**Product:** a horizontal hard-bearing balancing machine with universal-joint end drive. It measures the amount and angle of unbalance in two planes.

**Who needs it and why**
- Motor repair shops and makers of fans and rolls balance single rotors of many sizes.
- One operator with a crane must change from one rotor to the next without special fixtures.

**Rotors**
- Mass 100 to 2,500 kg, with up to 60% on one support
- Diameter up to 2,000 mm over the bed
- Journals 50 to 250 mm, 350 to 2,700 mm apart
- Drive end: 40 mm shaft, 44 mm long, with a 12 x 8 key and, 17 mm from its shoulder, a locking dimple 5.5 mm across and 3.5 mm deep. Other rotors use customers' adapters on an ISO 7646 flange of 100 mm.

**Performance**
- Rotors up to 300 kg: 200 to 1,300 r/min
- Heaviest rotors: 400 r/min at any permitted diameter
- Residual unbalance: 2 g mm/kg
- Standstill within 4 minutes of a stop command

**Safety and handling**
- The drive shaft can't be touched while it turns. Stops follow IEC 60204-1.
- A rotor that lifts off its supports is caught within 5 mm.
- An empty support is moved with less than 150 N by hand.
- The customer fences the rotor area.

**Site**
- Indoors, with metal dust, on a concrete floor with anchors
- Supply: 380 V three-phase, fused at 32 A
- Length up to 5.0 m; the measuring console may stand apart
- Mass up to 4,000 kg, for the customer's crane

**Making**
- 60 machines a year
- The maker is a machine builder with its own metal shop and a foundry nearby.
- This volume pays for no dies or moulds. Fitters assemble each machine by hand.

## Design

**1. What the rotors ask for**

I rate the machine at 3,000 kg, a fifth above the brief. With 60% on one support, that support carries 1,800 kg, or 17.7 kN. A 2,000 mm rotor needs 1,000 mm of radius, so I put the spindle 1,235 mm above the bed. That height also leaves room for the motor below the gearbox.

Energy is the harder case. A solid 2,500 kg rotor of 1,200 mm diameter has ½ x 2,500 x 0.6² = 450 kg m². At 400 r/min it holds 395 kJ, and all of it has to be braked away.

**2. One bed for every spacing**

The supports must slide from nearly touching to 2,700 mm apart. A bed bolted from two lengths would put a joint across the ways. I choose one ribbed iron casting, 4,200 x 840 x 180 mm, with two 22 mm T-slots. The spacing then runs from 300 mm, where the bases meet, to 2,918 mm. At the very end of that travel the left support's latch knob stands in the way of the opening shaft guard, so I rate the spacing at 2,900 mm. A bed 100 mm longer would take the machine to about 5,030 mm while its belt door swings open, and the site allows 5.0 m.

Each support travels by a 22-tooth pinion on a module 3 rack. I estimate a support at 360 kg. With friction of 0.15 it drags with 530 N, which is 17.5 N m at the 33 mm pitch radius, or about 50 N at the middle of the ratchet's grip, 345 mm out. Felt strips wipe the dust off the ways.

**3. Two roller positions for all journals**

Fitted bearing shells would need a set for each journal, so I use rollers of 120 mm diameter. One roller spacing can't serve the whole range:
- With axles 65 mm from the middle, a 300 mm journal is held at only 18 degrees.
- With axles at 105 mm, a 40 mm journal falls through, because roller and journal radii add up to only 80 mm.

The cheeks therefore have both pairs of holes. The inner pair takes journals of 40 to 140 mm and the outer pair 140 to 300 mm, at contact angles of 30 to 54 degrees. A Tr30 x 6 screw sets the height.

At 1,500 kg on a support, a roller bears 1,500 x 9.81 / (2 cos 54°) = 12.5 kN. Its two 6307 bearings have a static rating of 38 kN together. The tread is crowned at 10 m radius, so a slightly sloping journal doesn't ride on its edge.

**4. Stiff enough to measure force**

A hard-bearing support must stay well below resonance. I limit the speed to a third of it. For 3,000 kg at 550 r/min that takes 3,000 x 173² = 90 kN/mm, or 54 kN/mm at a support that bears 60% of it. I estimate 80, still to be tested.

The bridge under the rollers stands on two ductile iron legs, 16 mm thick, 72 mm wide and 170 mm high. By 12EI/L³ they have about 20 kN/mm together, so most of the side force goes to a 30 kN piezo sensor. A sensor bolted to both sides would also be bent as the bridge settles, so the force passes through a 24 mm ball. A die spring squeezed by 12 mm at 709 N/mm presses the ball home with 8.5 kN. The pin inside the spring stops the bridge after 0.4 mm if a blow lifts it off the sensor.

**5. Torque for heavy rotors, speed for light ones**

An inverter and belts alone would give 49.4 x 1.25 x 0.92 = 57 N m, and the 450 kg m² rotor would take 330 s to reach 400 r/min. I add a gearbox with two sliding clusters. The overall ratios are 5.66, 3.44, 2.06 and 1.25. In second gear the same run takes 120 s. From 31 to 65 Hz the spindle covers 160 to 1,500 r/min.

Gears are changed at standstill, so tooth may meet tooth. The entering ends are pointed like a roof and turn each other into mesh.

**6. A drive shaft that doesn't disturb the reading**

The shaft has two bought crosses 140 mm apart, with both centre forks in one plane so that their speed ripples cancel. Graded circlips take out the end play, which would otherwise read as unbalance. At the motor's peak of 386 N m in first gear, the 14 mm trunnions of the crosses are bent: 386 / 0.056 = 6.9 kN, about 10 mm from the root, makes 32M/πd³ = 256 N/mm². Their 20MnCr5 core yields above 600. The rotor's key fares worse: 19.3 kN on 24 x 3 mm makes 268 N/mm², and the C45 adapter, turned from bar over 100 mm thick, yields at about 275. The inverter's peak must be set lower, to a torque still to be worked out.

The spindle nose slides 70 mm, to reach the rotor and to draw the adapter off its stub. One M8 screw in the angle dial's slit hub clamps it anywhere.

**7. Stopping, guarding, catching**

A mechanical brake would have to absorb the rotor's energy in the headstock. I brake through the inverter into a resistor outside the cabinet, good for 6 kW x 100 s = 600 kJ. The computer finds each rotor's inertia in its first turns and allows no more than 450 kJ or 200 s to stop.

A spring-locked bolt holds the shaft guard until standstill. A notch for the clamp screw's key would leave the dial's hub open, 75 mm behind it, so the guard's front is whole and the screw is turned with the guard open. The hinge is put in past the shelf's edge, which alone would leave two gaps from below, up to 35 mm wide. A 2 mm plate, screwed under the shelf once the guard hangs, closes them to 6 mm.

Over each journal a hinged frame carries a pad on a bar with 2 mm teeth, set about 3 mm clear.

**8. Making**

- **Bed, riser, housing, gear case, lid, pedestal bases, sensing frames:** cast, stress relieved, then portal milled. The seats of gearbox and lever tower stand on 4 mm pads, and the walls stay 12 mm or more.
- **Guard bracket, lever tower, forks, pulleys:** sand cast. The bracket and tower have at least 1 degree of draft.
- **Gearbox gears:** 20MnCr5, turned, broached, hobbed, carburised, keyed bores ground.
- **Gearbox shafts and spindle:** 42CrMo4, turned, with ground seats and undercuts for the wheel.
- **Covers and cabinet:** mostly 2 mm DC01, laser cut and bent with one inside radius; the louvred panel is made on the turret punch.
- **Bought:** motor, inverter, bearings, crosses, sensors, guard lock, switchgear, computer, knobs and locks.

**9. Assembly**

1. Bed with racks and T-nuts, then riser, motor plate, housing and motor.
2. Input shaft and spindle are laid into the split gear case, and the layshaft is pushed in endwise through its two clusters; the lid follows with its forks. The gearbox goes onto the housing.
3. Belts, dial, universal shaft with the spindle nose, guard bracket.
4. Each pedestal from the base up. The sensor's shim is ground until the ball has no play.
5. Calibration rotor, guard, the plate under its hinge, hood, belt case, safety frames.
6. Cabinet, cables, calibration.

**10. Check against the brief**

- **Mass and 60% share:** met; 1,800 kg a support, with bearing safety of 2.5 at that load.
- **Diameter:** met, 2,470 mm over the bed.
- **Journals and spacing:** met, 40 to 300 mm and 300 to 2,900 mm.
- **Drive end and flange:** met; the adapter takes the 40 x 44 mm shaft and its key, its locking screw sits 57 - 40 = 17 mm from the shoulder, and six M8 screws on an 84 mm circle hold the flange.
- **Light rotors, 200 to 1,300 r/min:** missed above about 1,140 mm solid diameter, where 300 kg would hold over 450 kJ at 1,300 r/min. For smaller ones the drive covers 160 to 1,500; the supports' stiffness is to be tested. Resistor, inverter, motor and belts must be sized anew, to brake away ½ x 150 x 136² = 1,390 kJ in 200 s at 2,000 mm.
- **Heaviest rotors at 400 r/min:** missed above about 1,280 mm solid diameter, where 2,500 kg would hold over 450 kJ. At 2,000 mm such a rotor runs to about 255 r/min. For 400, the new drive must brake with at least 1,250 x 41.9 / 200 = 262 N m at the spindle; second gear now gives 49.4 x 3.44 / 0.92 = 185. In no gear may it exceed the 386 N m that the crosses are reckoned for, or the key's limit.
- **Residual unbalance:** to be tested.
- **Stop within 4 minutes:** 200 s by the limit, to be tested. Missed if the mains fail: the rotor coasts, and the guard stays locked. A battery must keep the 24 V circuit alive, and the inverter must begin to brake the moment the mains drop, to live on the rotor's own energy; whether the resistor bears that without its blower has to be tested.
- **Shaft out of reach:** not yet shown. The guard's front is closed. From below, the gaps round its hinge are 8 mm at most, and the dial's rim, the nearest turning part, lies nearly 30 mm behind them. ISO 13857 asks for 80 mm once a slot exceeds 8 mm, and the shelf's edge is cast, so the plate under it must reach round the hinge's boss. Up to 51 mm of the adapter turn outside the guard; the customer's fence must enclose them.
- **IEC 60204-1 stop:** designed as category 1, to be tested.
- **Catching within 5 mm:** the gap is met at about 3 mm; the catch itself is to be tested.
- **Moving a support:** met by estimate, 50 N.
- **Length:** met, 4,430 mm with the belt door shut and its latch, and about 4,930 mm while the door swings open for service.
- **Machine mass:** about 3,370 kg by estimate, to be weighed.
- **Supply:** met with the present drive, 20 A. The inverter must hold the stronger one below 32 A.
- **Changing rotors:** sliding supports and two roller positions replace special fixtures; one operator's work with the crane is to be tested.
- **Site:** 14 holes of 24 mm take the anchors, whose load has to be worked out. How well filters and bearing shields keep out metal dust is to be tested.

Soft journals may be marked by the rollers at full load, so they are oiled before each run, and inspected after the first few slow turns as well as at the end. That prevents no marks: the buyer must name the softest journal steel, and a load limit for it is still to be found.

**11. Still missing**

The model below still lacks the stronger drive, the battery and the longer hinge plate. I don't release the machine before all three are in it.

design.py (build123d, millimetres) builds the pieces and their assembly, and ends with product, the parts list, where each made piece names the folder of its shop programs. Its other words: bodies: what moves as one, the first standing still; joins: how the copies of a body hold; joints: a tree, each at 0 in the pose drawn; stops: copies that meet at the end of a range; loops: pins that close a linkage; couples: gears, screws, belts and cables; followers: pushed along until they touch; order: each copy with the way it comes from, and how far; show: about six seconds of the product at work; along: threaded on before the wire is fixed; bends: pressed aside as the other moves; carries: the load of its use; yearly: how many are made in a year; spec: the ratings, loads, sizes and flows of such a product; drives: what moves each axis; tools: tool points with their payload; harnesses: wires and cables with their ends, holds and runs, cut to length; fills: oil, gas, sand, potting or vacuum in a vessel, not drawn. Part 1 of 9:

FILE: design.py
"""Hard-bearing dynamic balancing machine with universal-joint drive, for rotors to 3000 kg."""

import functools
import itertools
import math

from build123d import *


X, Y, Z = Vector(1, 0, 0), Vector(0, 1, 0), Vector(0, 0, 1)
CUT, KEEP = Mode.SUBTRACT, Mode.INTERSECT
SIDES = (-1, 1)
SHEET = 2  # all folded sheet; the inside bend radius is one thickness
RUN = 0.05  # clearance of running and sliding fits, off the shaft
SLIP = 0.02  # clearance of spigots and keyed seats, off the shaft
PRESS = 0.02  # interference of press fits up to 25 across, and twice that above
RING_PRESS = 0.01  # interference of a bearing's turning ring: journal k6, or seat M7
CAST_R, PAD, DRAFT = 6, 4, 1.5  # castings: inside radius, height of machined pads, draft of small patterns
BLEND_R = 3  # inside corners of small castings
QUENCH_R, SHOULDER_R = 0.5, 2  # inside corners of hardened pieces: grooves and key seats, free shoulders
UNDERCUT = (3, 0.6)  # beside ground seats: width, depth
GASKET_SHEET, GASKET = 1, 0.8  # nitrile-bonded cork as cut, and as the screws squeeze it
CENTRE_D = 8  # centre holes, DIN 332 A
AXIS_Z = 1415  # spindle and rotor above the floor
MODULE, PRESSURE_ANGLE, BACKLASH = 3, 20, 0.15
CLEARANCE = {3: 3.4, 4: 4.5, 5: 5.5, 6: 6.6, 8: 9, 10: 11, 12: 13.5, 16: 17.5, 20: 22}  # ISO 273, medium
CLOSE = {8: 8.4, 10: 10.5, 12: 12.5, 16: 16.5, 20: 20.5}  # holes that locate their screw
COUNTERBORE = {8: 15, 10: 22, 12: 20, 20: 33}  # DIN 974; the M10 has a washer
CROSS_PIN = 6  # spring pins through rods, shafts and hubs
PITCH = {3: 0.5, 4: 0.7, 5: 0.8, 6: 1, 8: 1.25, 10: 1.5, 12: 1.75, 16: 2, 20: 2.5}
TAP_DRILL = {3: 2.5, 4: 3.3, 5: 4.2, 6: 5, 8: 6.8, 10: 8.5, 12: 10.2, 16: 14, 20: 17.5}
TAP_RUNOUT = 3  # pitches of drilled hole under a blind thread
KEYS = {32: (10, 8, 5, 3.3), 38: (10, 8, 5, 3.3), 40: (12, 8, 5, 3.3), 50: (14, 9, 5.5, 3.8), 70: (20, 12, 7.5, 4.9)}  # DIN 6885: width, height, depth in shaft, in hub
LARGE_BALL, SMALL_BALL = (40, 37, 10, 18), (25, 22.5, 8, 14.5)  # DIN 319 knobs: ball, height, thread, its depth
OIL_PORT, OIL_PITCH = 20.96, 1.814  # G1/2
GLAND_PITCH = 1.5  # EN 60423
CIRCLIPS = {  # DIN 471: groove, thickness, lug, back, plier hole, gap
    16: (15.2, 1, 3.7, 2.2, 1.7, 3.3), 20: (19, 1.2, 4, 2.6, 2, 3.6), 50: (47, 2, 6.9, 5.1, 2.5, 6.3), 70: (67, 2.5, 8.1, 6.6, 3, 7.7)}
CLINCH_NUTS = {4: (7.9, 2, 5.4), 5: (8.7, 2, 6.4), 6: (11, 4, 8.7)}  # body, height, hole in the sheet

# Bed
BED_L = 4200  # for 2900 between the supports
BED_H, BED_TOP, BED_WALL, BED_FOOT = 180, 405, 395, 420  # height; half widths of top, side wall and foot
BED_FOOT_H, BED_LIP_Z = 26, 141
WAY_Y, TROUGH_Z = 220, 135
BED_RIB, BED_RIB_PITCH, BED_CEILING = 20, 300, 113
SLOT_Y, SLOT_THROAT, SLOT_ROOM, SLOT_LIP, SLOT_DEPTH = 305, 22, 38, 22, 38  # T-slot 22, ISO 299
POCKET_XS = [350 + 600 * k for k in range(7)]
POCKET_W, POCKET_Y, POCKET_Z = 120, 335, (32, 102)
ANCHOR_D, ANCHOR_Y = 24, 368
LEVELLING_XS = [x + 38 for x in POCKET_XS]  # an M20 jack screw beside each anchor
SLING_XS, SLING_D, SLING_Z = (645, BED_L - 645), 52, 70

# Headstock
HEAD_L, HEAD_HALF = 645, 340
RISER_TOP, HOUSING_TOP, HOOD_TOP = 490, 1330, 1725
RISER_WALL, RISER_DECK, RISER_FOOT = 16, 26, 36
RISER_PAD, RISER_GAP = 105, 14
RISER_BOLT_XS, RISER_KEY_HOLE = (55, HEAD_L - 55), 36  # screws and key pass through the deck
HATCH_X, HATCH_HALF, HATCH_LAP = (350, 570), 220, 22  # the riser's sling hole, under the gland plate
HATCH_SCREWS = [(x + s * HATCH_LAP / 2, t * 180) for x, s in zip(HATCH_X, SIDES) for t in SIDES]
HATCH_GLANDS = {"motor": (460, -170, 25), "signal": (500, 180, 16)}
HATCH_VENT, HATCH_VENT_PITCH, HATCH_VENTS = (80, 6), (100, 16), (2, 15)
GLAND_Z, MOTOR_GLAND_X, SIGNAL_GLAND_X = 300, 160, 240
EARTH_X, BED_EARTH_Z, LUG_GAP, EARTH_WASHER = 80, 80, 1.2, (8.4, 15, 0.8)  # earth screws in the rear walls of riser and bed, each on a cable lug and a DIN 6797 washer
TENON_XS, TENON_L, TENON_H = (22, HEAD_L - 22), 32, 14  # square the riser to the front T-slot
HOUSING_WALL, HOUSING_FLANGE, DECK_Z, DECK_T = 14, 22, 1270, 26
DRAIN_WINDOW, DECK_WAY = ((90, HEAD_L - 90), (-237, 97)), ((480, 560), (200, 270))  # in the deck, for the oil drain and the leads: x, y
MOTOR_WINDOW = ((-205, 205), (90, 520))  # in the belt end, where the motor goes in: y, height above the riser
JUNCTION_X, JUNCTION_Z, JUNCTION_L, JUNCTION_T, JUNCTION_SCREW = 500, 1080, 82, 18, 33
JUNCTION_PORTS = [(s * 16, t * 12, JUNCTION_T + 3) for t in (1, -1) for s in SIDES]
HOUSING_BOLT_XS, HOUSING_BOLT_Y = (150, HEAD_L - 150), 296
HOUSING_DOWELS, MOUNT_DOWEL = [(230, -HOUSING_BOLT_Y), (HEAD_L - 230, HOUSING_BOLT_Y)], (10, 30)
PANEL_W, PANEL_H, PANEL_Z, PANEL_EDGE = 520, 722, 852, 40  # inspection panel; it laps its opening by the edge
PANEL_CORNER = 6
PANEL_SCREWS = [(s * 245, t * 348) for s in SIDES for t in (-1, 0, 1)]
VENT_W, VENT_H, VENT_Z = 520, 600, 840  # louvre panel
VENT_SCREWS = [(s * 242, t * 282) for s in SIDES for t in SIDES]
LOUVRE_L, LOUVRE_W, LOUVRE_H, LOUVRE_PITCH, LOUVRE_ROWS, LOUVRE_COLUMNS = 170, 18, 8, 28, 18, 230
PILLAR_XS, PILLAR_Y, PILLAR_D, PILLAR_FLATS = (47, HEAD_L - 47), 306, 20, (17, 400, 420)  # flats: across, from, to
LEVER_SLOTS = {"front": (198, 30), "top": (52, 18)}
APRON_T, APRON_LAP, APRON_SLIT = 3, 15, 11.5  # rubber behind each slot keeps fingers and swarf out
DATA_PLATES = {"rating": (99, 1638, 120, 72), "speed": (495, 1461, 102, 90), "range": (495, 1696, 52, 14), "shift": (495, 1654, 38, 14)}  # x, z, width, height
DATA_PLATE_T = 1
CASE_DEPTH, CASE_HALF, CASE_TOP, CASE_END = 200, 300, 1672, 3  # belt case
CASE_OPENING = 275  # half width of its doorway
CASE_SCREW_Y, CASE_SCREW_ZS = 250, (560, 900, 1220)
BELT_LATCH_Y, BELT_LATCH_Z = -245, 1262
BELT_SWITCH_X, BELT_SWITCH_Y, BELT_SWITCH_Z, BELT_SWITCH_NOSE = SHEET + 1 - CASE_DEPTH, -200, 535, 27

# Doors: trays on pivot pins that swing until their face meets the jamb
DOOR_DEPTH, DOOR_GAP, PIVOT_EDGE, PIVOT_FACE, PIVOT_HOLE = 15, 3, 9, 8, 5.7
DOOR_PLAY = 1.6  # each door turns on a washer this thick, and has as much room above it
PIVOT_D, PIVOT_HEAD, PIVOT_GRIP, PIVOT_CLIP = 5.5, (10, 0.8), 7.2, (4, 9, 0.7)  # the clip is DIN 6799: groove, outside, thickness
DOOR_SWING = 180 - 2 * math.degrees(math.atan2(PIVOT_FACE, PIVOT_EDGE + DOOR_GAP))
BELT_PIVOT = (PIVOT_FACE - CASE_DEPTH, CASE_OPENING - DOOR_GAP - PIVOT_EDGE)
BELT_DOOR_Z = (RISER_TOP + CASE_END + DOOR_PLAY, CASE_TOP - CASE_END - DOOR_PLAY)

# Motor and belts
MOTOR_H, MOTOR_A, MOTOR_B, MOTOR_C, MOTOR_FOOT = 132, 216, 178, 89, 16  # IEC 132M feet
MOTOR_D, MOTOR_L, MOTOR_SHAFT, MOTOR_SHAFT_L = 258, 425, 38, 80
MOTOR_HOLE, MOTOR_KEY_W, MOTOR_OVER_KEY, MOTOR_KEY_L, MOTOR_TAP, MOTOR_TOP, MOTOR_BOX = 12, 10, 41, 70, 12, 188, 120
MOTOR_EARTH = Vector(MOTOR_A / 2, MOTOR_FOOT - MOTOR_H, -MOTOR_C - MOTOR_B / 2)  # its outer earth terminal, M6
MOTOR_ENTRY = Vector(MOTOR_BOX / 2 + 3, 156, -110)  # M25 in the terminal box
MOTOR_PULLEY, INPUT_PULLEY, BELT_CENTRES, BELT_PITCH = 160, 200, 638, 19  # three belts B 1800
BELT_W, BELT_H, BELT_TOP, BELT_ANGLE = 17, 11, 4.2, 38
PULLEY_WASHER, PULLEY_HUB, PULLEY_L, PULLEY_WEB, PULLEY_GROOVE = (55, 6), 76, MOTOR_SHAFT_L + 1, 20, 15
PULLEY_W = 2 * BELT_PITCH + 25
PULLEY_X = -15  # shoulders of the motor and input shafts
MOTOR_SHOULDER, INPUT_END = 45, 32  # each end bolt draws its hub against a shoulder 7 or 8 wider than the seat
BELT_XS = [PULLEY_X - MOTOR_SHAFT_L / 2 + k * BELT_PITCH for k in (-1, 0, 1)]
MOTOR_Z = AXIS_Z - BELT_CENTRES
MOTOR_PLATE_T, MOTOR_PLATE_TOP = 15, MOTOR_Z - MOTOR_H
MOTOR_BOLT_XS = (PULLEY_X + MOTOR_C, PULLEY_X + MOTOR_C + MOTOR_B)
JACK_XS, JACK_Y = (55, 285), 170
DECK_EARTH = (260, -235)  # on the riser, for the lead that passes the painted motor plate

# Gearbox: x as on the bed, heights from the spindle's axis, where case and lid part
BOX_X, BOX_Y, BOX_WALL, BOX_MID = (40, 605), (-267, 127), 14, 310
BOX_DEPTH, LID_H, BOX_FLANGE, BOX_FLANGE_T = AXIS_Z - DECK_Z, 165, 28, 20
BOX_BOLT_YS = (BOX_Y[0] - 15, BOX_Y[1] + 15)
LID_BOLT_XS, BOX_FOOT_XS = (62, 236, 409, 583), (150, 495)
LID_DOWELS, DOWEL_L = [(105, BOX_BOLT_YS[0]), (540, BOX_BOLT_YS[1])], 24
FOOT_DOWELS = [(BOX_FOOT_XS[0] - 28, BOX_BOLT_YS[0]), (BOX_FOOT_XS[1] + 28, BOX_BOLT_YS[1])]
LID_EYES, EYE_BOSS = [(150, -40), (470, -40)], 20
BOSS_L = 40
LAY_Y = -135
INPUT_TEETH, LAY_BIG, EVEN_TEETH, LAY_SMALL, BULL_TEETH = 34, 56, 45, 24, 66  # 34/56 or 45/45, then 24/66 or 45/45
FACE, GEAR_HUB, CLUSTER_L, SHIFT = 25, 40, 90, 55
TOOTH_LEAD, HOB_TIP = 2, 0.3  # chamfer of the teeth that slide into mesh; radius that forms their roots, in modules
TOOTH_RIDGE = 0.2  # their entering ends are pointed like a roof of 90 degrees, with a ridge this wide on the pitch circle
GROOVE_W, CLUSTER_HUB, COLLAR_D = 13, 58, 70
SPLINES, SPLINE_MODULE, SPLINE_D, SPLINE_HUB = 30, 1.5, 48, (42.6, 48.6)  # full-depth involute splines, centred on their flanks
STAGE_XS = (100, 400)  # left face of each stage's left fixed gear
STAGE_L = CLUSTER_L + SHIFT
INPUT_SEAT, SPINDLE_SEAT = 50, 70
BEARINGS = {6208: (40, 80, 18), 6210: (50, 90, 20), 6212: (60, 110, 22), 6307: (35, 80, 21)}
LEFT_BEARING_X, INPUT_BEARING_X, TAIL_BEARING_X, RIGHT_BEARING_X = 58, 282, 318, 569  # left faces
CAP_T, SMALL_CAP, LARGE_CAP = 12, (120, 100), (146, 128)  # thickness with the gasket; flange and bolt circle
CAPS = [(BOX_X[0], 0, -X, SMALL_CAP), (BOX_X[0], LAY_Y, -X, SMALL_CAP), (BOX_X[1], LAY_Y, X, SMALL_CAP), (BOX_X[1], 0, X, LARGE_CAP)]
INPUT_SEAL, SPINDLE_SEAL = (40, 62, 7), (60, 80, 8)
GEAR_KEY_L, PULLEY_KEY_L = 36, 70
END_PLAY, FLOAT = 0.2, 0.4  # of the locating bearings; of the two that float in the middle wall
BORE_CLIPS = [(83.5, 2.5, INPUT_BEARING_X + BEARINGS[6208][2] + FLOAT), (93.5, 3, TAIL_BEARING_X + BEARINGS[6210][2] + FLOAT)]  # DIN 472 behind those two: groove, thickness, x
ROD_D, ROD_Z, ROD_OFFSET = 20, 105, 35
ROD_YS = (LAY_Y + ROD_OFFSET, LAY_Y - ROD_OFFSET)
ROD_XS = ((60, BOX_X[1] - BOX_WALL), (295, 638))
ROD_RING, ROD_RING_XS, RING_GROOVE = (16, 2.5), (105, 599), 3.3  # O-rings on the shift rods and the shift shaft
FORK_XS = [x + SHIFT + FACE + GROOVE_W / 2 for x in STAGE_XS]
FORK_BOSS, FORK_PIN, DOG_L, FINGER_D = 36, 11, 32, 12
FORK_HUB, FORK_WEB, FORK_PAD, FORK_THROAT, FORK_HALF, FORK_JAW = 32, 10, GROOVE_W - 0.2, CLUSTER_HUB + 0.4, 42, (-12, 20)
DOG_W, DOG_SLOT = 32, (13, 30)
TOP_PIVOT_X, TOP_PIVOT_Z, TOP_FINGER, TOP_ARM, TOP_LEAN = 554, 275, 150, 203, 5.5
FRONT_PIVOT_X, FRONT_PIVOT_Y, FRONT_LEVER_Z, FRONT_ARM, CRANK_R = 494, -232, 198, 150, 65
FRONT_LEAN = math.degrees(math.asin(SHIFT / 2 / CRANK_R))
CRANK_H, CRANK_STEP, CRANK_RELIEF, CRANK_HUB, CRANK_PIN_Z = 20, 8, 3, 36, 7
LEVER_D, LEVER_HEAD, LEVER_FLAT, KNOB_SEAT = 14, (38, 30), 17, 17
LEVER_FOOT, LEVER_THREAD = 6, 14  # the front lever's shank lies in the head down to here, so that its thread takes no bending
LEVER_SPANNER = (12, 119, 131)  # its flats: across, from, to
CRANK_Z = LID_H - BOX_WALL - END_PLAY - CRANK_H
DOG_XS = (TOP_PIVOT_X + TOP_FINGER * math.sin(math.radians(TOP_LEAN)), FRONT_PIVOT_X + SHIFT / 2)
TOP_SWING = TOP_LEAN + math.degrees(math.asin((TOP_PIVOT_X + SHIFT - DOG_XS[0]) / TOP_FINGER))
TOP_SLOT_X = TOP_PIVOT_X - 4
TOWER_X, TOWER_Z, TOWER_FLANGE, TOWER_MOUTH = -11, LID_H + PAD + GASKET, (90, 88, 12), (68, 28)  # x from the lever's pivot
TOWER_TOP, TOWER_RIM, TOWER_CAP_T, TOWER_CAP_CIRCLE = 56, 9, 6, 44
TOWER_PIN, LEVER_EYE = 8, 8.1
LEVER_BALL, BALL_RING, BALL_RING_Z = 32, (24, 3), 10.4
TOWER_BOLTS = [(TOWER_X + s * 32, t * 33) for s in SIDES for t in SIDES]
DETENT_DEPTH, DETENT_RELIEF, DETENT_BALL, DETENT_STROKE = 3, 2, 8, 2.5
DETENT_MOUTH = (14, 25)  # above the plunger's thread: bore, depth
DETENT_XS = (BOX_MID, BOX_MID + SHIFT / 2, BOX_MID + SHIFT)  # in gear, neutral, in gear
DETENT_Z = ROD_Z + ROD_D / 2 - DETENT_DEPTH + DETENT_BALL / math.sqrt(2)  # the seated ball's centre
BREATHER, DRAIN, SIGHT_GLASS = (200, 40), (250, -100), (-218, -68)
FILLER_HOLE = 50  # in the hood over the breather, for a socket spanner and a funnel

# Spindle nose, universal shaft and guard
SPINDLE_END, NOSE_D, NOSE_BORE_X = 680, 38, 530
NOSE_X, NOSE_TRAVEL = (585, 751), (-50, 20)  # it couples anywhere from -5 to 20; the rest draws the adapter off the stub
DRIVE_KEY_X = (624, 672)
DIAL_X, DIAL_D, DIAL_T, DIAL_HUB, DIAL_TICKS = 650, 220, 10, 100, 72
# The dial's slit hub squeezes the spindle's slit end onto the nose. Its M8 screw at 35 N m holds 7 kN endwise; a 3000 kg rotor skids on its rollers at 5 kN
COLLET_SLIT, COLLET_L = 3, 45  # four slits in the spindle
JAW_W, JAW_SLIT, JAW_ROOT = 17, 2, 2  # the hub's two jaws, the cut that frees them from the disc, and its floor from the axis
NOSE_SCREW, NOSE_SCREW_SINK = Vector(-14, 38, SPINDLE_END - DIAL_X - JAW_W / 2), 14  # the seat of its head in the dial
JAW_NOTCH = ((-40, -18), (42, 56))  # takes the feather edge off that seat's mouth
DIAL_SCREW_X = 668  # a dog point keeps the slack dial on the spindle
DOG_POINTS, DOG_CLEAR = {8: (5.5, 4), 10: (7, 5)}, 0.5  # ISO 4028: diameter, length; the seat is so much shallower; the adapter's takes the rotor's end thrust in shear
TICK_W, TICK_DEPTH = 1, 0.5
RIM_TICK, TICK_LS = 1.5, (7, 4, 4, 4, 4, 4)  # on the dial's rim: a round groove each 5 degrees, a long one each 30
POINTER_L, SHAFT_SLOT = 12, 76  # hood and shroud drop over the spindle by this slot
SHROUD_HALF, SHROUD_DEPTH = 118, DIAL_X + DIAL_T - HEAD_L  # a dark band round the dial, between hood and guard
SHROUD_FEET, SHROUD_HEEL = (-97, -85, -109), 92  # its lower edge from the axis, over the guard's pivot, the gland and the shelf; where the last begins
SHROUD_SCREWS = [(s * 98, z, 0) for s in SIDES for z in (-68, 92)]
DIAL_WINDOW, PANE, PANE_SCREW = 44, (84, 11), 33  # at the pointer, in the shroud's front
PICKUP_X, PICKUP_R, PICKUP_SHELF = 631, 34, 67
FLANGE_D, FLANGE_SPIGOT, FLANGE_CIRCLE, FLANGE_GRIP = 100, 57, 84, 12  # ISO 7646 flange 100, six M8
FLANGE_RIM, FLANGE_T = 106, FLANGE_GRIP + 8  # of nose and adapter, in which the screws' heads are sunk
YOKE_L, YOKE_BASE, YOKE_THROAT, CROSS_SPAN = 62, 36, 23, 140
EAR_R, EAR_IN, EAR_OUT, CUP_OUT = 17, 26, 41, 74.5 / 2  # the ears stand wide enough for the bare cross to be tilted in
CUP_D, CUP_SEAT, CUP_GROOVE = 24, 23.97, (25.2, 1.2)  # cups of the cross 24 x 74.5, their bores, and the DIN 472 grooves behind them
CUP_L, CUP_FLOOR, CUP_SEAL, TRUNNION_D, CROSS_ARM = 16, 2.5, 3, 14, 17  # the floor includes its thrust disc
SHAFT_NECK, YOKE_NECK, YOKE_FLANGE, YOKE_CORNERS = 32, 50, 10, (4, 9)
CROSS_XS = (NOSE_X[1] + YOKE_L, NOSE_X[1] + YOKE_L + CROSS_SPAN)
ADAPTER_X, ADAPTER_L, ADAPTER_HUB, ADAPTER_SCREW = CROSS_XS[1] + YOKE_L, 57, 62, 40
GUARD_X, GUARD_HALF, GUARD_Z = (662, 1041), 125, (1298, 1540)
PIVOT_NOTCH = (44, 19)  # in the guard's front: depth, height
GUARD_LAP = 30  # the back is spot-welded inside this flange
GUARD_RIB_W, GUARD_RIB_T = 28, 6
GUARD_PIVOT_Y, GUARD_PIVOT_Z, GUARD_SWING = -108, 1290, 100
GUARD_BOSS, KNUCKLE_X, KNUCKLE_L = (50, 59), 750, 40
KNUCKLE_BORE, KNUCKLE_H, FRICTION_X, PIVOT_PIN_R = 18, 45, 8.5, 19
STOP_SLOT, STOP_WALLS = 6.5, (4, 3)  # the stop pin's slot: its width, and its two ends from the axis
BRACKET_BACK, BRACKET_SHELF, BRACKET_BOSS = (12, 120, 86), 10, (30, 28)
SHELF_HALF, SHELF_STEPS = 117, [(740, -76), (828, -88)]  # the shelf closes the guard from below; up to each x its front edge keeps clear of the hinge
HINGE_COVER = [(706, -91), (798, -91), (798, -120), (842, -120), (842, -56), (706, -56)]  # closes the gaps that those steps leave, clear of knuckle, rib and swinging guard
HINGE_COVER_SCREWS = [(722, -66), (826, -66)]
LAND_Y, LAND_Z, LAND_R = (31, 70), -6, 9  # milled lands under the bracket's screws
DIAL_STEP = 5  # the bracket's shelf is this thin under the dial
BRACKET_BOLTS = [(s * 42, z) for s in SIDES for z in (1228, 1282)]
REST_X, REST_KNOB_Z, REST_TOP, REST_D, REST_HOLE = 860, 1220, 1330, 12, 12.2
VEE_T, VEE_W, VEE_H, VEE_ROOT = 8, 40, 22, 6  # its 90 degree vee stays under the shaft's neck while the nose is drawn back
REST_LIFT = AXIS_Z - SHAFT_NECK / math.sqrt(2) - REST_TOP - VEE_ROOT
REST_SCREW, REST_SCREW_Z, REST_FLAT = 6, 1318, 4.5  # a screw on the rod's flat clamps it, keeps the vee square and ends its travel
GUARD_LOCK_AT, GUARD_LOCK_BODY, GUARD_LOCK_SCREW, GUARD_LOCK_SOCKET = (880, 90), (80, 46, 26), 30, 9
BOLT_D, BOLT_Z, BOLT_STROKE, BOLT_HOLE = 8, 14, 15, 10  # its bolt, above the shelf, and the holes for it in striker and keeper
STRIKER_T, STRIKER_SCREWS = 3, [(s * 14, 0, BOLT_Z + 24) for s in SIDES]  # outside the guard's back, over a notch
KEEPER_Y, KEEPER_LEG, KEEPER_T, KEEPER_L = 133, 45, 5, 44  # a fixed angle outside the striker, in which the bolt ends: the guard's back can't be sprung off it
KEEPER_SCREWS = [(s * 12, 31, 0) for s in SIDES]
THROAT_D = FLANGE_RIM + 12  # the guard's end wall and a plate on the shelf close round the adapter
THROAT_X, THROAT_FOOT, THROAT_YS, THROAT_KNEE = GUARD_X[1] - 5, 26, (-40, 76, 112), 20  # that plate: its front edge, its rear edge at the top and at the foot
THROAT_SCREWS = [(-17, y, 0) for y in (-20, 92)]
GUARD_LEAD_Y, GUARD_LEAD_Z = 75, 1314  # the switch's lead enters the housing here
BRACKET_SADDLE_HOLE = Vector(72, 62)

# Calibration rotor
ROTOR_X, ROTOR_D, ROTOR_L, ROTOR_COLLAR, JOURNAL_D, ROTOR_END = 1352, 165, 312, (116, 16), 55, 1606
STUB_D, STUB_L = 40, 44
TEST_PLANE, TEST_HOLES = 110, 8

# Pedestals: x from their own middle, heights from the floor
PEDESTAL_XS, SPACING = (1115, 1570), (300, 2900)
FOOT_HALF, FOOT_TOP, FLARE_HALF, NECK_Z, BASE_TOP = 150, 285, 118, 595, 675
COLUMN_HALF, COLUMN_Y = 52, 320
BASE_WALL, BASE_SOLE, BASE_HEAD = 18, 60, 45
CLAMP_X, CLAMP_SEAT = 128, 264
WIPER_X, WIPER_Y, WIPER_W, WIPER_GROOVE, WIPER_T = 143.5, (238, 402), 6, 5, 6  # felt across each end of both soles
OILER_X, OILER_Y, OILER_D, OILER_L, OILER_PRESS = 138, 365, 10, 11.5, 0.08  # ball oilers feed the felt and the ways
OILERS = [(s * OILER_X, t * OILER_Y) for s in SIDES for t in SIDES]
WIPERS = [(s * WIPER_X, t * sum(WIPER_Y) / 2) for s in SIDES for t in SIDES]
END_STOPS = [(PEDESTAL_XS[0] + SPACING[1] + FOOT_HALF + 12, s * 360, BED_H) for s in SIDES]  # screw heads at the end of the ways
TRAVERSE_Z, TRAVERSE_D, TRAVERSE_Y, TRAVERSE_HEX = 210, 25, (-455, -135), 22
PINION_TEETH, PINION_Y, PINION_FACE, PINION_L = 22, -219, 28, 54
PINION_R = MODULE * PINION_TEETH / 2
PINION_HUB, PINION_PIN, PINION_PIN_D, HEX_L = 42, 41, 8, 28
BUSH_D, BUSH_L, BUSH_FLANGE = 32, 40, (66, 10)
RATCHET_Y, RATCHET_L, RATCHET_LEAN = -515, 445, 23
RACK_W, RACK_TEETH, RACKS, RACK_SCREWS, RACK_SCREW_Z, RACK_SINK = 30, 116, 3, 4, 11, 9
RACK_PITCH = math.pi * MODULE
RACK_L = RACK_TEETH * RACK_PITCH
RACK_X = PEDESTAL_XS[1] - PINION_R * math.radians(RATCHET_LEAN) - 75 * RACK_PITCH
RACK_SCREW_XS = [RACK_L * (k + 0.5) / RACK_SCREWS for k in range(RACK_SCREWS)]
GUIDE_KEY_L, GUIDE_KEY_Z, GUIDE_SCREW_X, GUIDE_SINK = 160, (-12, 6), 50, 10
CLAMP_BAR_L, CLAMP_BAR_W, CLAMP_BAR_Z = 2 * FOOT_HALF - 4, (35, 21.6), (-14, 9)  # section of a DIN 508 nut for slot 22
FRAME_FOOT_TOP, BRIDGE_Z, BRIDGE_Y = 735, (940, 1022), 292
WEB_HALF, WEB_Y = 36, 282
FOOT_SCREW_X, FOOT_SCREW_Y = 32, 301
# The computer keeps the speed under a third of the loaded supports' resonance, by the rotor's mass: 3000 kg to 550 r/min, 1000 kg to 910, 300 kg to 1500
LEG_T, WINDOW_Z, WINDOW_R = 16, (755, 925), 10  # the two spring legs, 20 kN/mm together, leave nine tenths of a side force to the sensor
POST_Y, POST_TOP, LUG_HALF, LUG_Z, SENSOR_Z = (107, 147), 890, 35, 812, 850
POST_BUTTRESS, LUG_CLEAR = 72, 6  # behind each post, at 45 degrees; between the bridge's lug and each cover
SENSOR_L, BALL_D, SPRING_FITTED = 44, 24, 52  # the spring is 64 long when free, and presses with 8.5 kN: the unbalance force of 3000 kg that run 1.7 off centre at 550 r/min
SPRING_D, SPRING_BORE, SPRING_COILS = 48.5, 25.5, 5
SEAT_D, SEAT_H, SEAT_SINK = 25, 9, 8  # the hardened cup in the lug
HOLLOW_R, HOLLOW_DEPTH = BALL_D / 2 + 0.1, 3  # cup and sensor hold the ball in ground hollows: 320 N/mm2 at 30 kN
BALL_Y = LUG_HALF - SEAT_SINK + SEAT_H - HOLLOW_DEPTH + BALL_D / 2
SENSOR_D, SENSOR_Y = 40, BALL_Y + BALL_D / 2 - HOLLOW_DEPTH + SENSOR_L  # the sensor's back lies on a shim on its post
SPRING_SEAT, SPRING_GUIDE, SEAT_DIMPLE = (50, 7), 24, 2  # the preload spring's seat (diameter, height) and the pin in its coils
OVERLOAD_GAP = 0.4  # that pin stops the bridge when a side load lifts it off the sensor: its screw is run home and backed off a fifth of a turn
SPRING_PILOT, PILOT_HOLE = (10, 4), (11, 6)  # the pin's tip stands free in a hole of the lug, and centres the spring there
COVER_SCREWS = [(s * sum(POST_Y) / 2, z) for s in SIDES for z in (775, 878)]
SPRING_SEAT_Y = -LUG_HALF - SPRING_FITTED - SPRING_SEAT[1]
SOCKET_Z = 780
PLATE_T, PLATE_SCREW_Y = 30, 268
PLATE_TOP = BRIDGE_Z[1] + PLATE_T
UPRIGHT_HALF, UPRIGHT_Y, UPRIGHT_TOP, UPRIGHT_SEAT, TONGUE = 30, (200, 240), 1460, 6, 10
HINGE_Y, HINGE_Z, HINGE_D, TENON_Z = 220, 1438, 16, 1376
ARCH_STOP, ARCH_PIN, ARCH_HEEL = (215, 1396), 10, (52, 18)  # a pin in each upright: the open arch's heel rests on the rear one, the shut arch's toe on the front one
ARCH_PLAY, LATCH_HOLE = 0.5, 17  # beside the upright's tenon, and round the latch pin
UPRIGHT_SCREW_X, UPRIGHT_SINK, LIFT_PIN_Z = 16, 13, 18
CLAMP_WASHER, BAR_WASHER = 6, 10
BAR_WASHER_W, WASHER_PLAY = 24, 0.4  # the hold-down's washer is square, and bears in a window of the arch
SERRATION, SERRATION_DEPTH = 2, 0.8  # pitch and depth of the 90 degree grooves across bar and washer
SERRATION_BITE = 2 * SERRATION_DEPTH - SERRATION / 2
CARRIER_Z, CORE_HALF, CHEEK_T = (1205, 1390), 25, 10
CHEEK_BOLT_Y, CHEEK_BOLT_ZS = 178, [1222 + 45 * k for k in range(4)]
CHEEK_DOWEL, CHEEK_DOWEL_Y, CHEEK_DOWEL_Z = 12, 135, 1240  # through both cheeks and the core: they keep the axles parallel to the rotor
ROLLER_BAY = (166.5, 80, 50)  # in the carrier core: half width, floor, corner
CLAMP_Z, CLAMP_STUD, LIFT, LIFT_SLOT_Z = 1289.5, 16, (-127, 13), 1130
LIFT_D, LIFT_PITCH, LIFT_L, LIFT_PLAY, LIFT_CREST = 30, 6, 190, 0.15, 0.5  # Tr30 x 6, ISO 2904; play along the axis, room over the crests
NUT_TURN = -360 / LIFT_PITCH  # degrees of the lift nut for a millimetre up
TOMMY_HOLES, TOMMY_D, TOMMY_Z = 6, 10, 44
LIFT_SPIGOT = (20, 32)
NUT_D, NUT_H, NUT_FLANGE = 60, CARRIER_Z[0] + LIFT[0] - BRIDGE_Z[1], (74, 10)
# Under 3000 kg a roller bears 8.5 to 12.5 kN, a third of the static rating of its two 6307.
# Its crown keeps the contact off the edges while the journal slopes by up to 1 mm a metre: 850 N/mm2 on a journal of 85, 750 on 120, 700 on 200
ROLLER_D, ROLLER_W, ROLLER_TREAD, ROLLER_CROWN_R = 120, 46, 44, 10000
AXLE_D, SPACER_FLANGE, ROLLER_PLAY = 20, 44, 0.1  # the play lies on each side of each spacer's flange
ROLLER_YS = (65, 105)  # axle holes for journals of 40 to 140, and of 140 to 300
NOTCH_D, NOTCH_RISE = 144, 70  # each cheek clears the journal; the notch's centre above the axles
ROLLER_Z = AXIS_Z - math.sqrt(((ROLLER_D + JOURNAL_D) / 2) ** 2 - ROLLER_YS[0] ** 2)
FELT_PAD, FELT_PAD_T = (CORE_HALF - 0.5, 115), 12  # half sizes of the oiled felt under the rollers
JOURNAL_SCALES = (range(40, 141, 10), range(140, 301, 10))  # diameters marked for the inner and the outer axle holes
SCALE_TICKS, SCALE_LONG_EACH = (7, 14), 50
ARCH_T, ARCH_W, ARCH_SWING = 8, 40, 90
CROWN_HALF, CROWN_Y, CROWN_Z = 27.5, 55, (1650, 1742)
CROWN_MID = sum(CROWN_Z) / 2
CROWN_SCREWS = [(s * 38, CROWN_MID + k * 35) for s in SIDES for k in (-1, 0, 1)]
BAR_T, BAR_W, BAR_TOP, BAR_TRAVEL = 16, 36, 1768, (-8, 123)
BAR_X, ARCH_OUT = CROWN_HALF - BAR_T - 0.2, CROWN_HALF + ARCH_T
PAD_D, PAD_T, PAD_GAP, PAD_SINK = 70, 23, 3.2, 13
PAD_Z = AXIS_Z + JOURNAL_D / 2 + PAD_GAP + PAD_D / 2
LATCH_KNOB_X = 61
LATCH_PLUNGER, LATCH_BALL, LATCH_STROKE = (6, 14), 3.5, 1  # a ball plunger keeps the latch pin in: thread and length
LATCH_GROOVE, LATCH_GROOVE_DEPTH = 2.6, 0.8  # its mouth; the flanks lie at 45 degrees
LATCH_BALL_Z = HINGE_Z + (HINGE_D - RUN - LATCH_GROOVE) / 2 + LATCH_BALL / math.sqrt(2)  # the seated ball's centre
CARRIER_LEVER, BAR_LEVER = (30, 23, 12, 50), (22, 16, 8, 31)  # clamping levers: hub, collar, its height, top of the hub
SLACKEN, BAR_SLACKEN = 90, 360  # degrees that free a carrier's clamping lever, and a hold-down's teeth
LEFT_LIMIT = ADAPTER_X + ADAPTER_L + ROLLER_W / 2 + 2  # the left pedestal stops just short of the adapter
SLOT_STOPS = [(LEFT_LIMIT - (CLAMP_BAR_L + CLAMP_BAR_W[0]) / 2, s * SLOT_Y) for s in SIDES]  # T-nuts, jacked tight by set screws, which its clamp bars meet

# Screwed saddles for cable ties on the castings: place, way out of the face, way of the cable
SADDLE_SCREW, SADDLE_T = 13, 2
BASE_SLOPE = Vector(0, COLUMN_Y - BED_TOP, BASE_TOP - FOOT_TOP).normalized()
SADDLES = {
    "Bed": {f"bed {k + 1}": (Vector(x + 350, BED_WALL, 60), Y, X) for k, x in enumerate(POCKET_XS[:5])},
    "Riser": {"floor": (Vector(240, 0, RISER_TOP), Z, X.rotate(Axis.Z, 45))},
    "Housing": {"deck": (Vector(HEAD_L - HOUSING_WALL, 175, 1305), -X, Y), "signal": (Vector(JUNCTION_X, HEAD_HALF - HOUSING_WALL, 900), -Y, Z),
                "way": (Vector(DECK_WAY[0][1] + 26, sum(DECK_WAY[1]) / 2, DECK_Z - PAD), Z, -X),
                **{f"wall {k + 1}": (Vector(430, HEAD_HALF - HOUSING_WALL, z), -Y, Z) for k, z in enumerate(range(590, 1011, 140))}},
    "Guard bracket": {"bracket": (BRACKET_SADDLE_HOLE + (HEAD_L + SADDLE_SCREW, 0, GUARD_Z[0] + BRACKET_SHELF), Z, -X)},
    "Sensing frame": {"pedestal": (Vector(0, COLUMN_Y, (BASE_TOP + FRAME_FOOT_TOP) / 2), Y, Z)},
    "Pedestal base": {"base": (Vector(0, BED_TOP, FOOT_TOP) + BASE_SLOPE * 25, BASE_SLOPE.cross(X), BASE_SLOPE)},
}

# Cabinet: x across it, y from front to back, from its own middle
CABINET_AT, CABINET_TURN = (-692, -588, 0), 53
CAB_HALF, CAB_BACK, CAB_Z = 275, 285, (70, 1610)
CAB_OPENING, CAB_PROUD = 210, 20  # half width between the posts; the doors stand this far before the frame
CAB_FRONT = -CAB_BACK - CAB_PROUD
SHELF_ZS, SHELF_FLANGE, LUG_T = (910, 1043), 25, 3
DOOR_HALF = CAB_OPENING - DOOR_GAP
LOWER_DOOR_Z, UPPER_DOOR_Z = (CAB_Z[0] + DOOR_PLAY, SHELF_ZS[0] - DOOR_PLAY), (SHELF_ZS[1] + DOOR_PLAY, CAB_Z[1] - DOOR_PLAY)
DRAWER_Z = (SHELF_ZS[0] + LUG_T + DOOR_GAP, SHELF_ZS[1] - LUG_T - DOOR_GAP)  # clear of the hinge lugs and the pivots' heads
POST_ZS = [(CAB_Z[0], SHELF_ZS[0]), (SHELF_ZS[0] + LUG_T, SHELF_ZS[1] - LUG_T), (SHELF_ZS[1], CAB_Z[1])]
POST_SCREW_X, POST_SCREW_END = 228, 40
POST_SCREW_ZS = [z for low, high in POST_ZS for z in (low + POST_SCREW_END, high - POST_SCREW_END)]
LUG_ZS = (CAB_Z[0] - LUG_T, SHELF_ZS[0], SHELF_ZS[1] - LUG_T, CAB_Z[1])
SCREEN_W, SCREEN_H, SCREEN_Z = 360, 308, 1379
MONITOR_STUDS = [(s * 150, t * 176) for s in SIDES for t in SIDES]
CONTROL_Z, CONTROL_XS = 1101, (-120, -40, 40, 120)  # power, USB, start, stop
DRAWER_LOCK_Z, DRAWER_LOCK_L, PULL_Z, PULL = 1018, 35, 966, (82, 44)
HANDLE_X, HANDLE_Z, HANDLE, HANDLE_SPINDLE = -180, 485, (30, 138), 45
POST_LOCK_X, POST_LOCK_Z, POST_LOCK_SINK, POST_LOCK_SEAT, POST_LOCK_HOLE = -226, 1328, 9, 24, 19.25
BUFFER_X, BUFFER_ZS = -150, (SHELF_ZS[0] - 15, SHELF_ZS[1] + 15)
SEAL_W, SEAL_DEPTH, SEAL_TRIMMED = 5, 7.3, 3  # foam round each doorway, drawn as the door's edge squeezes it from 10; it is trimmed under the hinge lugs
CASTOR_X, CASTOR_Y, CASTOR_D, CASTOR_TRAIL = 225, 220, 50, 22
SLIDE_Z, SLIDE_L, SLIDE_H, SLIDE_T, SLIDE_TRAVEL = 950, 300, 35, 12.7, 220
SLIDE_X, SLIDE_Y = 200, -280
SLIDE_SCREWS, RUNNER_SCREWS = (65, 235), (20, 200)
SLIDE_SET = 2  # slots in the brackets set the drawer so far up or down
TRAY_Z, TRAY_L, TRAY_H = 925, 310, 45
REAR_HALF, REAR_SCREW_X, REAR_SCREW_ZS = 250, 232, (130, 600, 1080, 1550)
FAN_AT, FILTER_AT, FAN_CUT = (-100, 290), (0, 1450), 177  # the fan in the rear panel, seen from behind, and the outlet in the right side
ISOLATOR_AT, ISOLATOR_BODY, ISOLATOR_PITCH, ISOLATOR_ENTRY = (-150, 700), 58, 11, 45  # in the right side, just behind the lower door
ISOLATOR_SHAFT, ISOLATOR_HOLE, ISOLATOR_PLATE, ISOLATOR_TAP = 10, 13, (64, 6), 10
ISOLATOR_SCREWS = [(s * 24, t * 24, -SHEET) for s in SIDES for t in SIDES]  # four M4 on a square of 48, through plate and wall into the switch
SENSOR_INLETS = [(-150, 1160), (-185, 1160)]
CABLE_WAY = (340, (210, 260), 15)  # through both shelves, and for the cooling air: width, y, corner
CABINET_GLANDS = {"signal": (-20, 135, 16), "motor": (-95, 135, 25), "supply": (40, 135, 25), "brake": (130, 135, 16)}
GEAR_PLATE_Y, GEAR_PLATE_HALF, GEAR_PLATE_Z, GEAR_PLATE_T, PLATE_RAIL_X = 130, 200, (170, 880), 3, 188
GEAR_PLATE_ZS = (GEAR_PLATE_Z[0] + 20, GEAR_PLATE_Z[1] - 20)
INVERTER_AT, INVERTER, INVERTER_HOLES = (50, 490), (150, 232, 232), [(s * 65, t * 110) for s in SIDES for t in SIDES]
INVERTER_BODY, INVERTER_SINK, INVERTER_ENTRY = 207, 81, 95
INVERTER_STAND = 60  # on pillars, so that its air ways lie before the ducts and are free for 100 above and below
INVERTER_TERMINALS = {"mains": (-50, 4, 10), "chopper": (-20, 2, 10), "motor": (10, 4, 10), "control": (43, 7, 4), "bus": (62, 2, 5)}  # in its underside: x, poles, pitch
RESISTOR_AT, RESISTOR, RESISTOR_GAP = (-20, 1400), (300, 260, 160), 25  # its cage, outside at the top of the rear panel, and the air behind its heat shield
RESISTOR_FEET, RESISTOR_BOX, RESISTOR_BOX_X = [(s * 130, t * 110, 0) for s in SIDES for t in SIDES], (80, 45, 50), 100  # the terminal box hangs under the cage
RESISTOR_FAN, RESISTOR_FAN_X = (150, 50), -30  # beside it; 200 m3/h carry off a mean 2 kW with 30 K
# A guard stands off the cage on all sides; the air passes by slots in its floor and top
HEAT_GAP, HEAT_FLANGE, HEAT_SLOT, HEAT_SLOTS, HEAT_SLOT_PITCH, HEAT_NOTCH = 30, 22, (150, 6), 25, 12, (20, 62)
HEAT_HALF, HEAT_DEPTH = RESISTOR[0] / 2 + HEAT_GAP + SHEET, RESISTOR_GAP + RESISTOR[2] + HEAT_GAP
HEAT_Y = (-RESISTOR[1] / 2 - RESISTOR_FAN[1] - 10, RESISTOR[1] / 2 + HEAT_GAP)
HEAT_SCREWS = [(s * 160, y + t * 15, 0) for s in SIDES for y, t in zip(HEAT_Y, SIDES)]
COMPUTER_AT, COMPUTER, COMPUTER_HOLES = (-110, 40), (250, 240, 80), [(s * 117, t * 90) for s in SIDES for t in SIDES]
INVERTER_SCREWS = [(INVERTER_AT[0] + u, INVERTER_AT[1] + v) for u, v in INVERTER_HOLES]
COMPUTER_BODY = (215, 240)
RESISTOR_SCREWS = [(RESISTOR_AT[0] + u, RESISTOR_AT[1] + v) for u, v, _ in RESISTOR_FEET]
COMPUTER_SCREWS = [(COMPUTER_AT[0] + u, COMPUTER_AT[1] + v) for u, v in COMPUTER_HOLES]
SOCKETS = {"USB-A": (12.5, 5, 12), "HDMI": (14, 4.6, 9), "pluggable 5.08 2": (10.4, 8.4, 8)}  # mouths: width, height, depth
COMPUTER_PORT_Z, MONITOR_PORT_Y, MONITOR_DEPTH = 45, -130, 42
COMPUTER_PORTS = {  # kind, x, and front (-1) or back
    "power": ("pluggable 5.08 2", 85, 1), "board": ("USB-A", 40, 1), "mouse": ("USB-A", -10, 1), "keyboard": ("USB-A", -40, 1), "screen": ("HDMI", 80, -1), "socket": ("USB-A", 45, -1)}
MONITOR_PORTS = {"power": ("pluggable 5.08 2", 40), "screen": ("HDMI", 0)}
BOARD_AT, BOARD, BOARD_CORNER, BOARD_HOLE, STANDOFF = (150, 30), (160, 100, 1.6), 3, 3.2, (4.2, 12)
BOARD_HOLES = [(s * (BOARD[0] / 2 - 5), t * (BOARD[1] / 2 - 5)) for s in (-1, 0, 1) for t in SIDES]
BOARD_SCREWS = [(BOARD_AT[0] + u, BOARD_AT[1] + v) for u, v in BOARD_HOLES]
RAIL_ZS, RAIL_L, RAIL_SCREW_X, RAIL_GRIP = (765, 228), 270, 120, 5.5
DEVICES = {  # on the upper rail: width, height, depth, height of the nose, depth of the shoulders, poles
    "Main breaker": (53.4, 85, 68, 45, 44, 3), "Control breaker": (35.6, 85, 68, 45, 44, 2), "Contactor": (45, 85, 97, 51, 68, 5),
    "Power supply": (40, 125, 113, 100, 100, 4), "Safety relay": (45, 100, 115, 76, 95, 10)}
DEVICE_XS = dict(zip(DEVICES, range(-100, 101, 50)))
WIRE_ENTRY = 0.55  # of the shoulders' depth
TERMINAL_X, TERMINAL_PITCH, TERMINAL, RAIL_STOP = -96, 6.4, (6.2, 47.7, 42, 26, 31.5, 1), (6, 44, 28, 20, 22, 0)
FUSE_TERMINAL = (6.2, 57.8, 68, 44, 31.5, 1)  # the first of the machine's terminals, for the thin sensor leads
TERMINAL_NETS = {  # on the lower rail, from the left
    "earth": ["PE"] * 3,
    "console": "+24V GND PHASE TEST1 STOP1 TEST2 STOP2 RESET RUN".split(),
    "machine": "+24V GND PHASE GUARD1 GUARD2 DOOR1 DOOR2 UNLOCK".split(),
    "fan": ["L220", "N220"],
    "brake": "L220 N220 BRAKE1 BRAKE2 PE TEST1 HOT".split()}
TERMINALS = [group for group, nets in TERMINAL_NETS.items() for _ in nets]
DUCT_H, DUCT_WALL, DUCT_SLOT, DUCT_PITCH = 60, 1.5, 14, 25
DUCT_W, DUCT_X, DUCT_ZS = 25, (-112.5, 137.5), {"low": 305, "middle": 662.5, "top": 867.5}
TRUNK_W, TRUNK_Z = 40, (DUCT_ZS["low"] - DUCT_W / 2, DUCT_ZS["top"] + DUCT_W / 2)  # the upright duct
TRUNK_X, FEEDER_Z = DUCT_X[1] + TRUNK_W / 2, sum(TRUNK_Z) / 2 + 9 * DUCT_PITCH  # the isolator's wires enter it by the slot at this height
DUCT_SCREWS = [(x - s * DUCT_PITCH, z) for z in DUCT_ZS.values() for x, s in zip(DUCT_X, SIDES)] + [(TRUNK_X, z - s * DUCT_PITCH) for z, s in zip(TRUNK_Z, SIDES)]
MOUNT_H = 6  # cable tie mounts
BOND_FLANGE, BOND_WASHER = 2, (6.4, 11, 0.7)  # welded earth studs M6, and their DIN 6797 washers
KEYBOARD_AT, MOUSE_AT = (-36, -145), (145, -165)
RAIL_SCREWS = [(s * RAIL_SCREW_X, z) for z in RAIL_ZS for s in SIDES]
POWER_CABLE, SIGNAL_CABLE, SENSOR_CABLE, COAX = 14, 9, 4.7, 4


def both(half):
    return (-half, half)


def around(middle, size):
    return (middle - size / 2, middle + size / 2)


def in_row(middle, count, pitch):
    return [middle + (k - (count - 1) / 2) * pitch for k in range(count)]


def grid(xs, ys, zs):
    return list(itertools.product(xs, ys, zs))


def circle(d, count, start, z):
    return [Vector(d / 2, 0, z).rotate(Axis.Z, start + 360 * k / count) for k in range(count)]


def facing(at, way, x_dir=None):
    return Plane(origin=at, x_dir=x_dir, z_dir=way).location


def block(x, y, z, mode=Mode.ADD):
    with Locations((min(x), min(y), min(z))):
        Box(abs(x[1] - x[0]), abs(y[1] - y[0]), abs(z[1] - z[0]), align=Align.MIN, mode=mode)

def boss(d, places, way, length, mode=Mode.ADD):
    with Locations(*[facing(at, way) for at in places]):
        Cylinder(d / 2, length, align=(Align.CENTER, Align.CENTER, Align.MIN), mode=mode)


def drill(d, places, way, depth):
    boss(d, places, way, depth, CUT)


def tap(d, places, way, depth):
    """Blind tapped holes."""
    drill(d, places, way, depth)
    drill(TAP_DRILL[d], places, way, depth + TAP_RUNOUT * PITCH[d])


def saddle_holes(piece, foot):
    for at, out, along in SADDLES[piece].values():
        tap(4, [at + along * SADDLE_SCREW - Z * foot], -out, 9)


def cone(first, second, places, way, length, mode=Mode.ADD):
    with Locations(*[facing(at, way) for at in places]):
        Cone(first / 2, second / 2, length, align=(Align.CENTER, Align.CENTER, Align.MIN), mode=mode)


def lead_in(d, places, way, size=1.0):
    cone(d + 2 * size, d, places, way, size, CUT)


def disc(d, z, mode=Mode.ADD):
    boss(d, [(0, 0, min(z))], Z, abs(z[1] - z[0]), mode)


def prism(sketch, way, reach, mode=Mode.ADD):
    extrude(sketch.moved(Location(way * min(reach))), amount=abs(reach[1] - reach[0]), dir=way, mode=mode)


def outline(plane, points, rounded=(), radius=QUENCH_R):
    with BuildSketch(plane) as sketch:
        Polygon(*points, align=None)
        if rounded:
            fillet([sketch.vertices().sort_by_distance(corner)[0] for corner in rounded], radius)
    return sketch.sketch


def symmetric(plane, points):
    return outline(plane, [*points, *[(-u, v) for u, v in reversed(points)]])


def windows(plane, us, vs, radius):
    """Rounded rectangles, one for each pair of spans."""
    with BuildSketch(plane) as sketch:
        for u, v in itertools.product(us, vs):
            with Locations((sum(u) / 2, sum(v) / 2)):
                RectangleRounded(abs(u[1] - u[0]), abs(v[1] - v[0]), radius)
    return sketch.sketch


def slot(plane, at, length, width, turn=0):
    with BuildSketch(plane) as sketch:
        with Locations(at):
            SlotOverall(length, width, rotation=turn)
    return sketch.sketch


def hexagon(flats):
    with BuildSketch() as sketch:
        RegularPolygon(flats / 2, 6, major_radius=False)
    return sketch.sketch


def turned(start, steps, edge=1.0, root=0):
    """A stepped shaft along Z with chamfered ends and a root radius at its shoulders; each step is (diameter, where it ends), and may add a chamfer for its shoulders."""
    points, z, sizes = [(0, start)], start, [0, *(step[0] for step in steps), 0]
    for before, (d, end, *lead), after in zip(sizes, steps, sizes[2:]):
        first, last = (sum(lead) * (d - other >= 2 * sum(lead)) if other else edge for other in (before, after))
        points += [(d / 2 - first, z), (d / 2, z + first), (d / 2, end - last), (d / 2 - last, end)]
        z = end
    roots = [(min(step[0], following[0]) / 2, step[1]) for step, following in itertools.pairwise(steps) if root]
    revolve(outline(Plane.XZ, list(dict.fromkeys([*points, (0, z)])), roots, root), Axis.Z)


def groove(floor, mouth, z):
    revolve(outline(Plane.XZ, [(floor / 2, z[0]), (mouth / 2, z[0]), (mouth / 2, z[1]), (floor / 2, z[1])]), Axis.Z, mode=CUT)


def ring_groove(middle):
    """Seat of a shift rod's O-ring, with the rounded floor of ISO 3601-2."""
    floor = [(ROD_RING[0] / 2, z) for z in around(middle, RING_GROOVE)]
    revolve(outline(Plane.XZ, [*floor, *[(ROD_D, z) for _, z in reversed(floor)]], floor), Axis.Z, mode=CUT)


def thread_relief(d, shoulder, way):
    groove(d - 1.6 * PITCH[d], d + 1, (shoulder, shoulder + way * 2 * PITCH[d]))


def undercut(d, shoulder, way):
    """Room for the grinding wheel's corner, with rounded roots."""
    wide, deep = UNDERCUT
    floor = [(d / 2 - deep, shoulder + way * wide), (d / 2 - deep, shoulder)]
    revolve(outline(Plane.XZ, [*floor, *[(d / 2 + deep, z) for _, z in reversed(floor)]], floor), Axis.Z, mode=CUT)


def centre_hole(z, way, d=CENTRE_D):
    cone(d, 0, [(0, 0, z)], Z * way, d / 2 * math.sqrt(3), CUT)


def bore(d, z, edge=1.0):
    """A through bore on the axis, with a lead-in at each end."""
    disc(d, z, CUT)
    lead_in(d, [(0, 0, min(z))], Z, edge)
    lead_in(d, [(0, 0, max(z))], -Z, edge)


def cored(xs, ys, z, radius, closed=(0, -1)):
    """Rooms in a casting, blended into their floor (0), their ceiling (-1) or both."""
    with BuildPart() as core:
        prism(windows(Plane.XY, xs, ys, radius), Z, z)
        levels = core.edges().group_by(Axis.Z)
        fillet([edge for level in closed for edge in levels[level]], CAST_R)
    add(core.part, mode=CUT)


def drafted(sketch, way, height):
    extrude(sketch, amount=height, dir=way, taper=DRAFT)


def inside_corners(part):
    """The edges at which two faces meet in a valley."""
    normals = {edge: [] for edge in part.edges()}
    for face in part.faces():
        for edge in face.edges():
            normals[edge].append(face.normal_at(edge @ 0.5))
    return [edge for edge, pair in normals.items() if pair[0].get_angle(pair[-1]) > 10 and part.is_inside(edge @ 0.5 + (pair[0] - pair[-1]) / 5)]


def key_seat(d, middle, length, tight=0):
    width, _, depth, _ = KEYS[d]
    with BuildPart() as seat:
        prism(slot(Plane.XZ, (0, middle), length, width - tight, 90), Y, (d / 2 - depth, d / 2))
        fillet(seat.edges().group_by(Axis.Y)[0], QUENCH_R)
    add(seat.part, mode=CUT)


def keyway(d, play=0):
    width, _, _, depth = KEYS[d]
    return windows(Plane.XY, [around(0, width + play)], [(-width / 2, d / 2 + depth)], QUENCH_R)


def keyed_bore(d, z, play=0):
    bore(d, z)
    prism(keyway(d, play), Z, z, CUT)


def tooth_gaps(teeth, phase, module=MODULE, backlash=BACKLASH):
    """The gaps that a hob leaves in a spur gear with one tooth at the phase angle."""
    tip = HOB_TIP * module
    r, alpha, deep = module * teeth / 2, math.radians(PRESSURE_ANGLE), 1.25 * module - tip
    half = math.pi * module / 4 + backlash / 2
    corner = half - deep * math.tan(alpha) - tip / math.cos(alpha)

    def contact(reach, slope, roll):
        return Vector(r - reach * math.sin(slope), reach * math.cos(slope)).rotate(Axis.Z, math.degrees(roll / r))

    inner, outer = deep / math.sin(alpha) + tip, r * math.sin(alpha) - math.sqrt((r + 1.1 * module) ** 2 - (r * math.cos(alpha)) ** 2)
    root = [contact(deep / math.sin(slope) + tip, slope, corner - deep / math.tan(slope)) for slope in (math.pi / 2, 2 * alpha, alpha)]
    flank = [root[-1], *[contact(reach, alpha, half - reach / math.cos(alpha)) for reach in (0.45 * inner + 0.55 * outer, outer)]]
    with BuildSketch() as gap:
        with BuildLine():
            for s, curve in itertools.product(SIDES, (root, flank)):
                ThreePointArc(*[(at.X, s * at.Y) for at in curve])
            for at in (root[0], flank[-1]):
                Line(at, (at.X, -at.Y))
        make_face()
    with BuildSketch() as gaps:
        with PolarLocations(0, teeth, phase + 180 / teeth):
            add(gap.sketch)
    return gaps.sketch


def roof_gap(teeth):
    """Between the ridges of two pointed teeth."""
    return MODULE * teeth * math.sin(math.pi / teeth) - TOOTH_RIDGE


def point_teeth(teeth, phase, face, way):
    """Roofs the ends of the teeth at z = face, so that they turn each other into mesh; the gear lies along way."""
    r, wide = MODULE * teeth / 2, roof_gap(teeth)
    with BuildPart() as vee:
        extrude(slot(Plane.XY.offset(face), (r, 0), 2 * MODULE + wide, wide), amount=way * (wide / 2 - QUENCH_R), taper=45)
    with PolarLocations(0, teeth, phase + 180 / teeth):
        add(vee.part, mode=CUT)
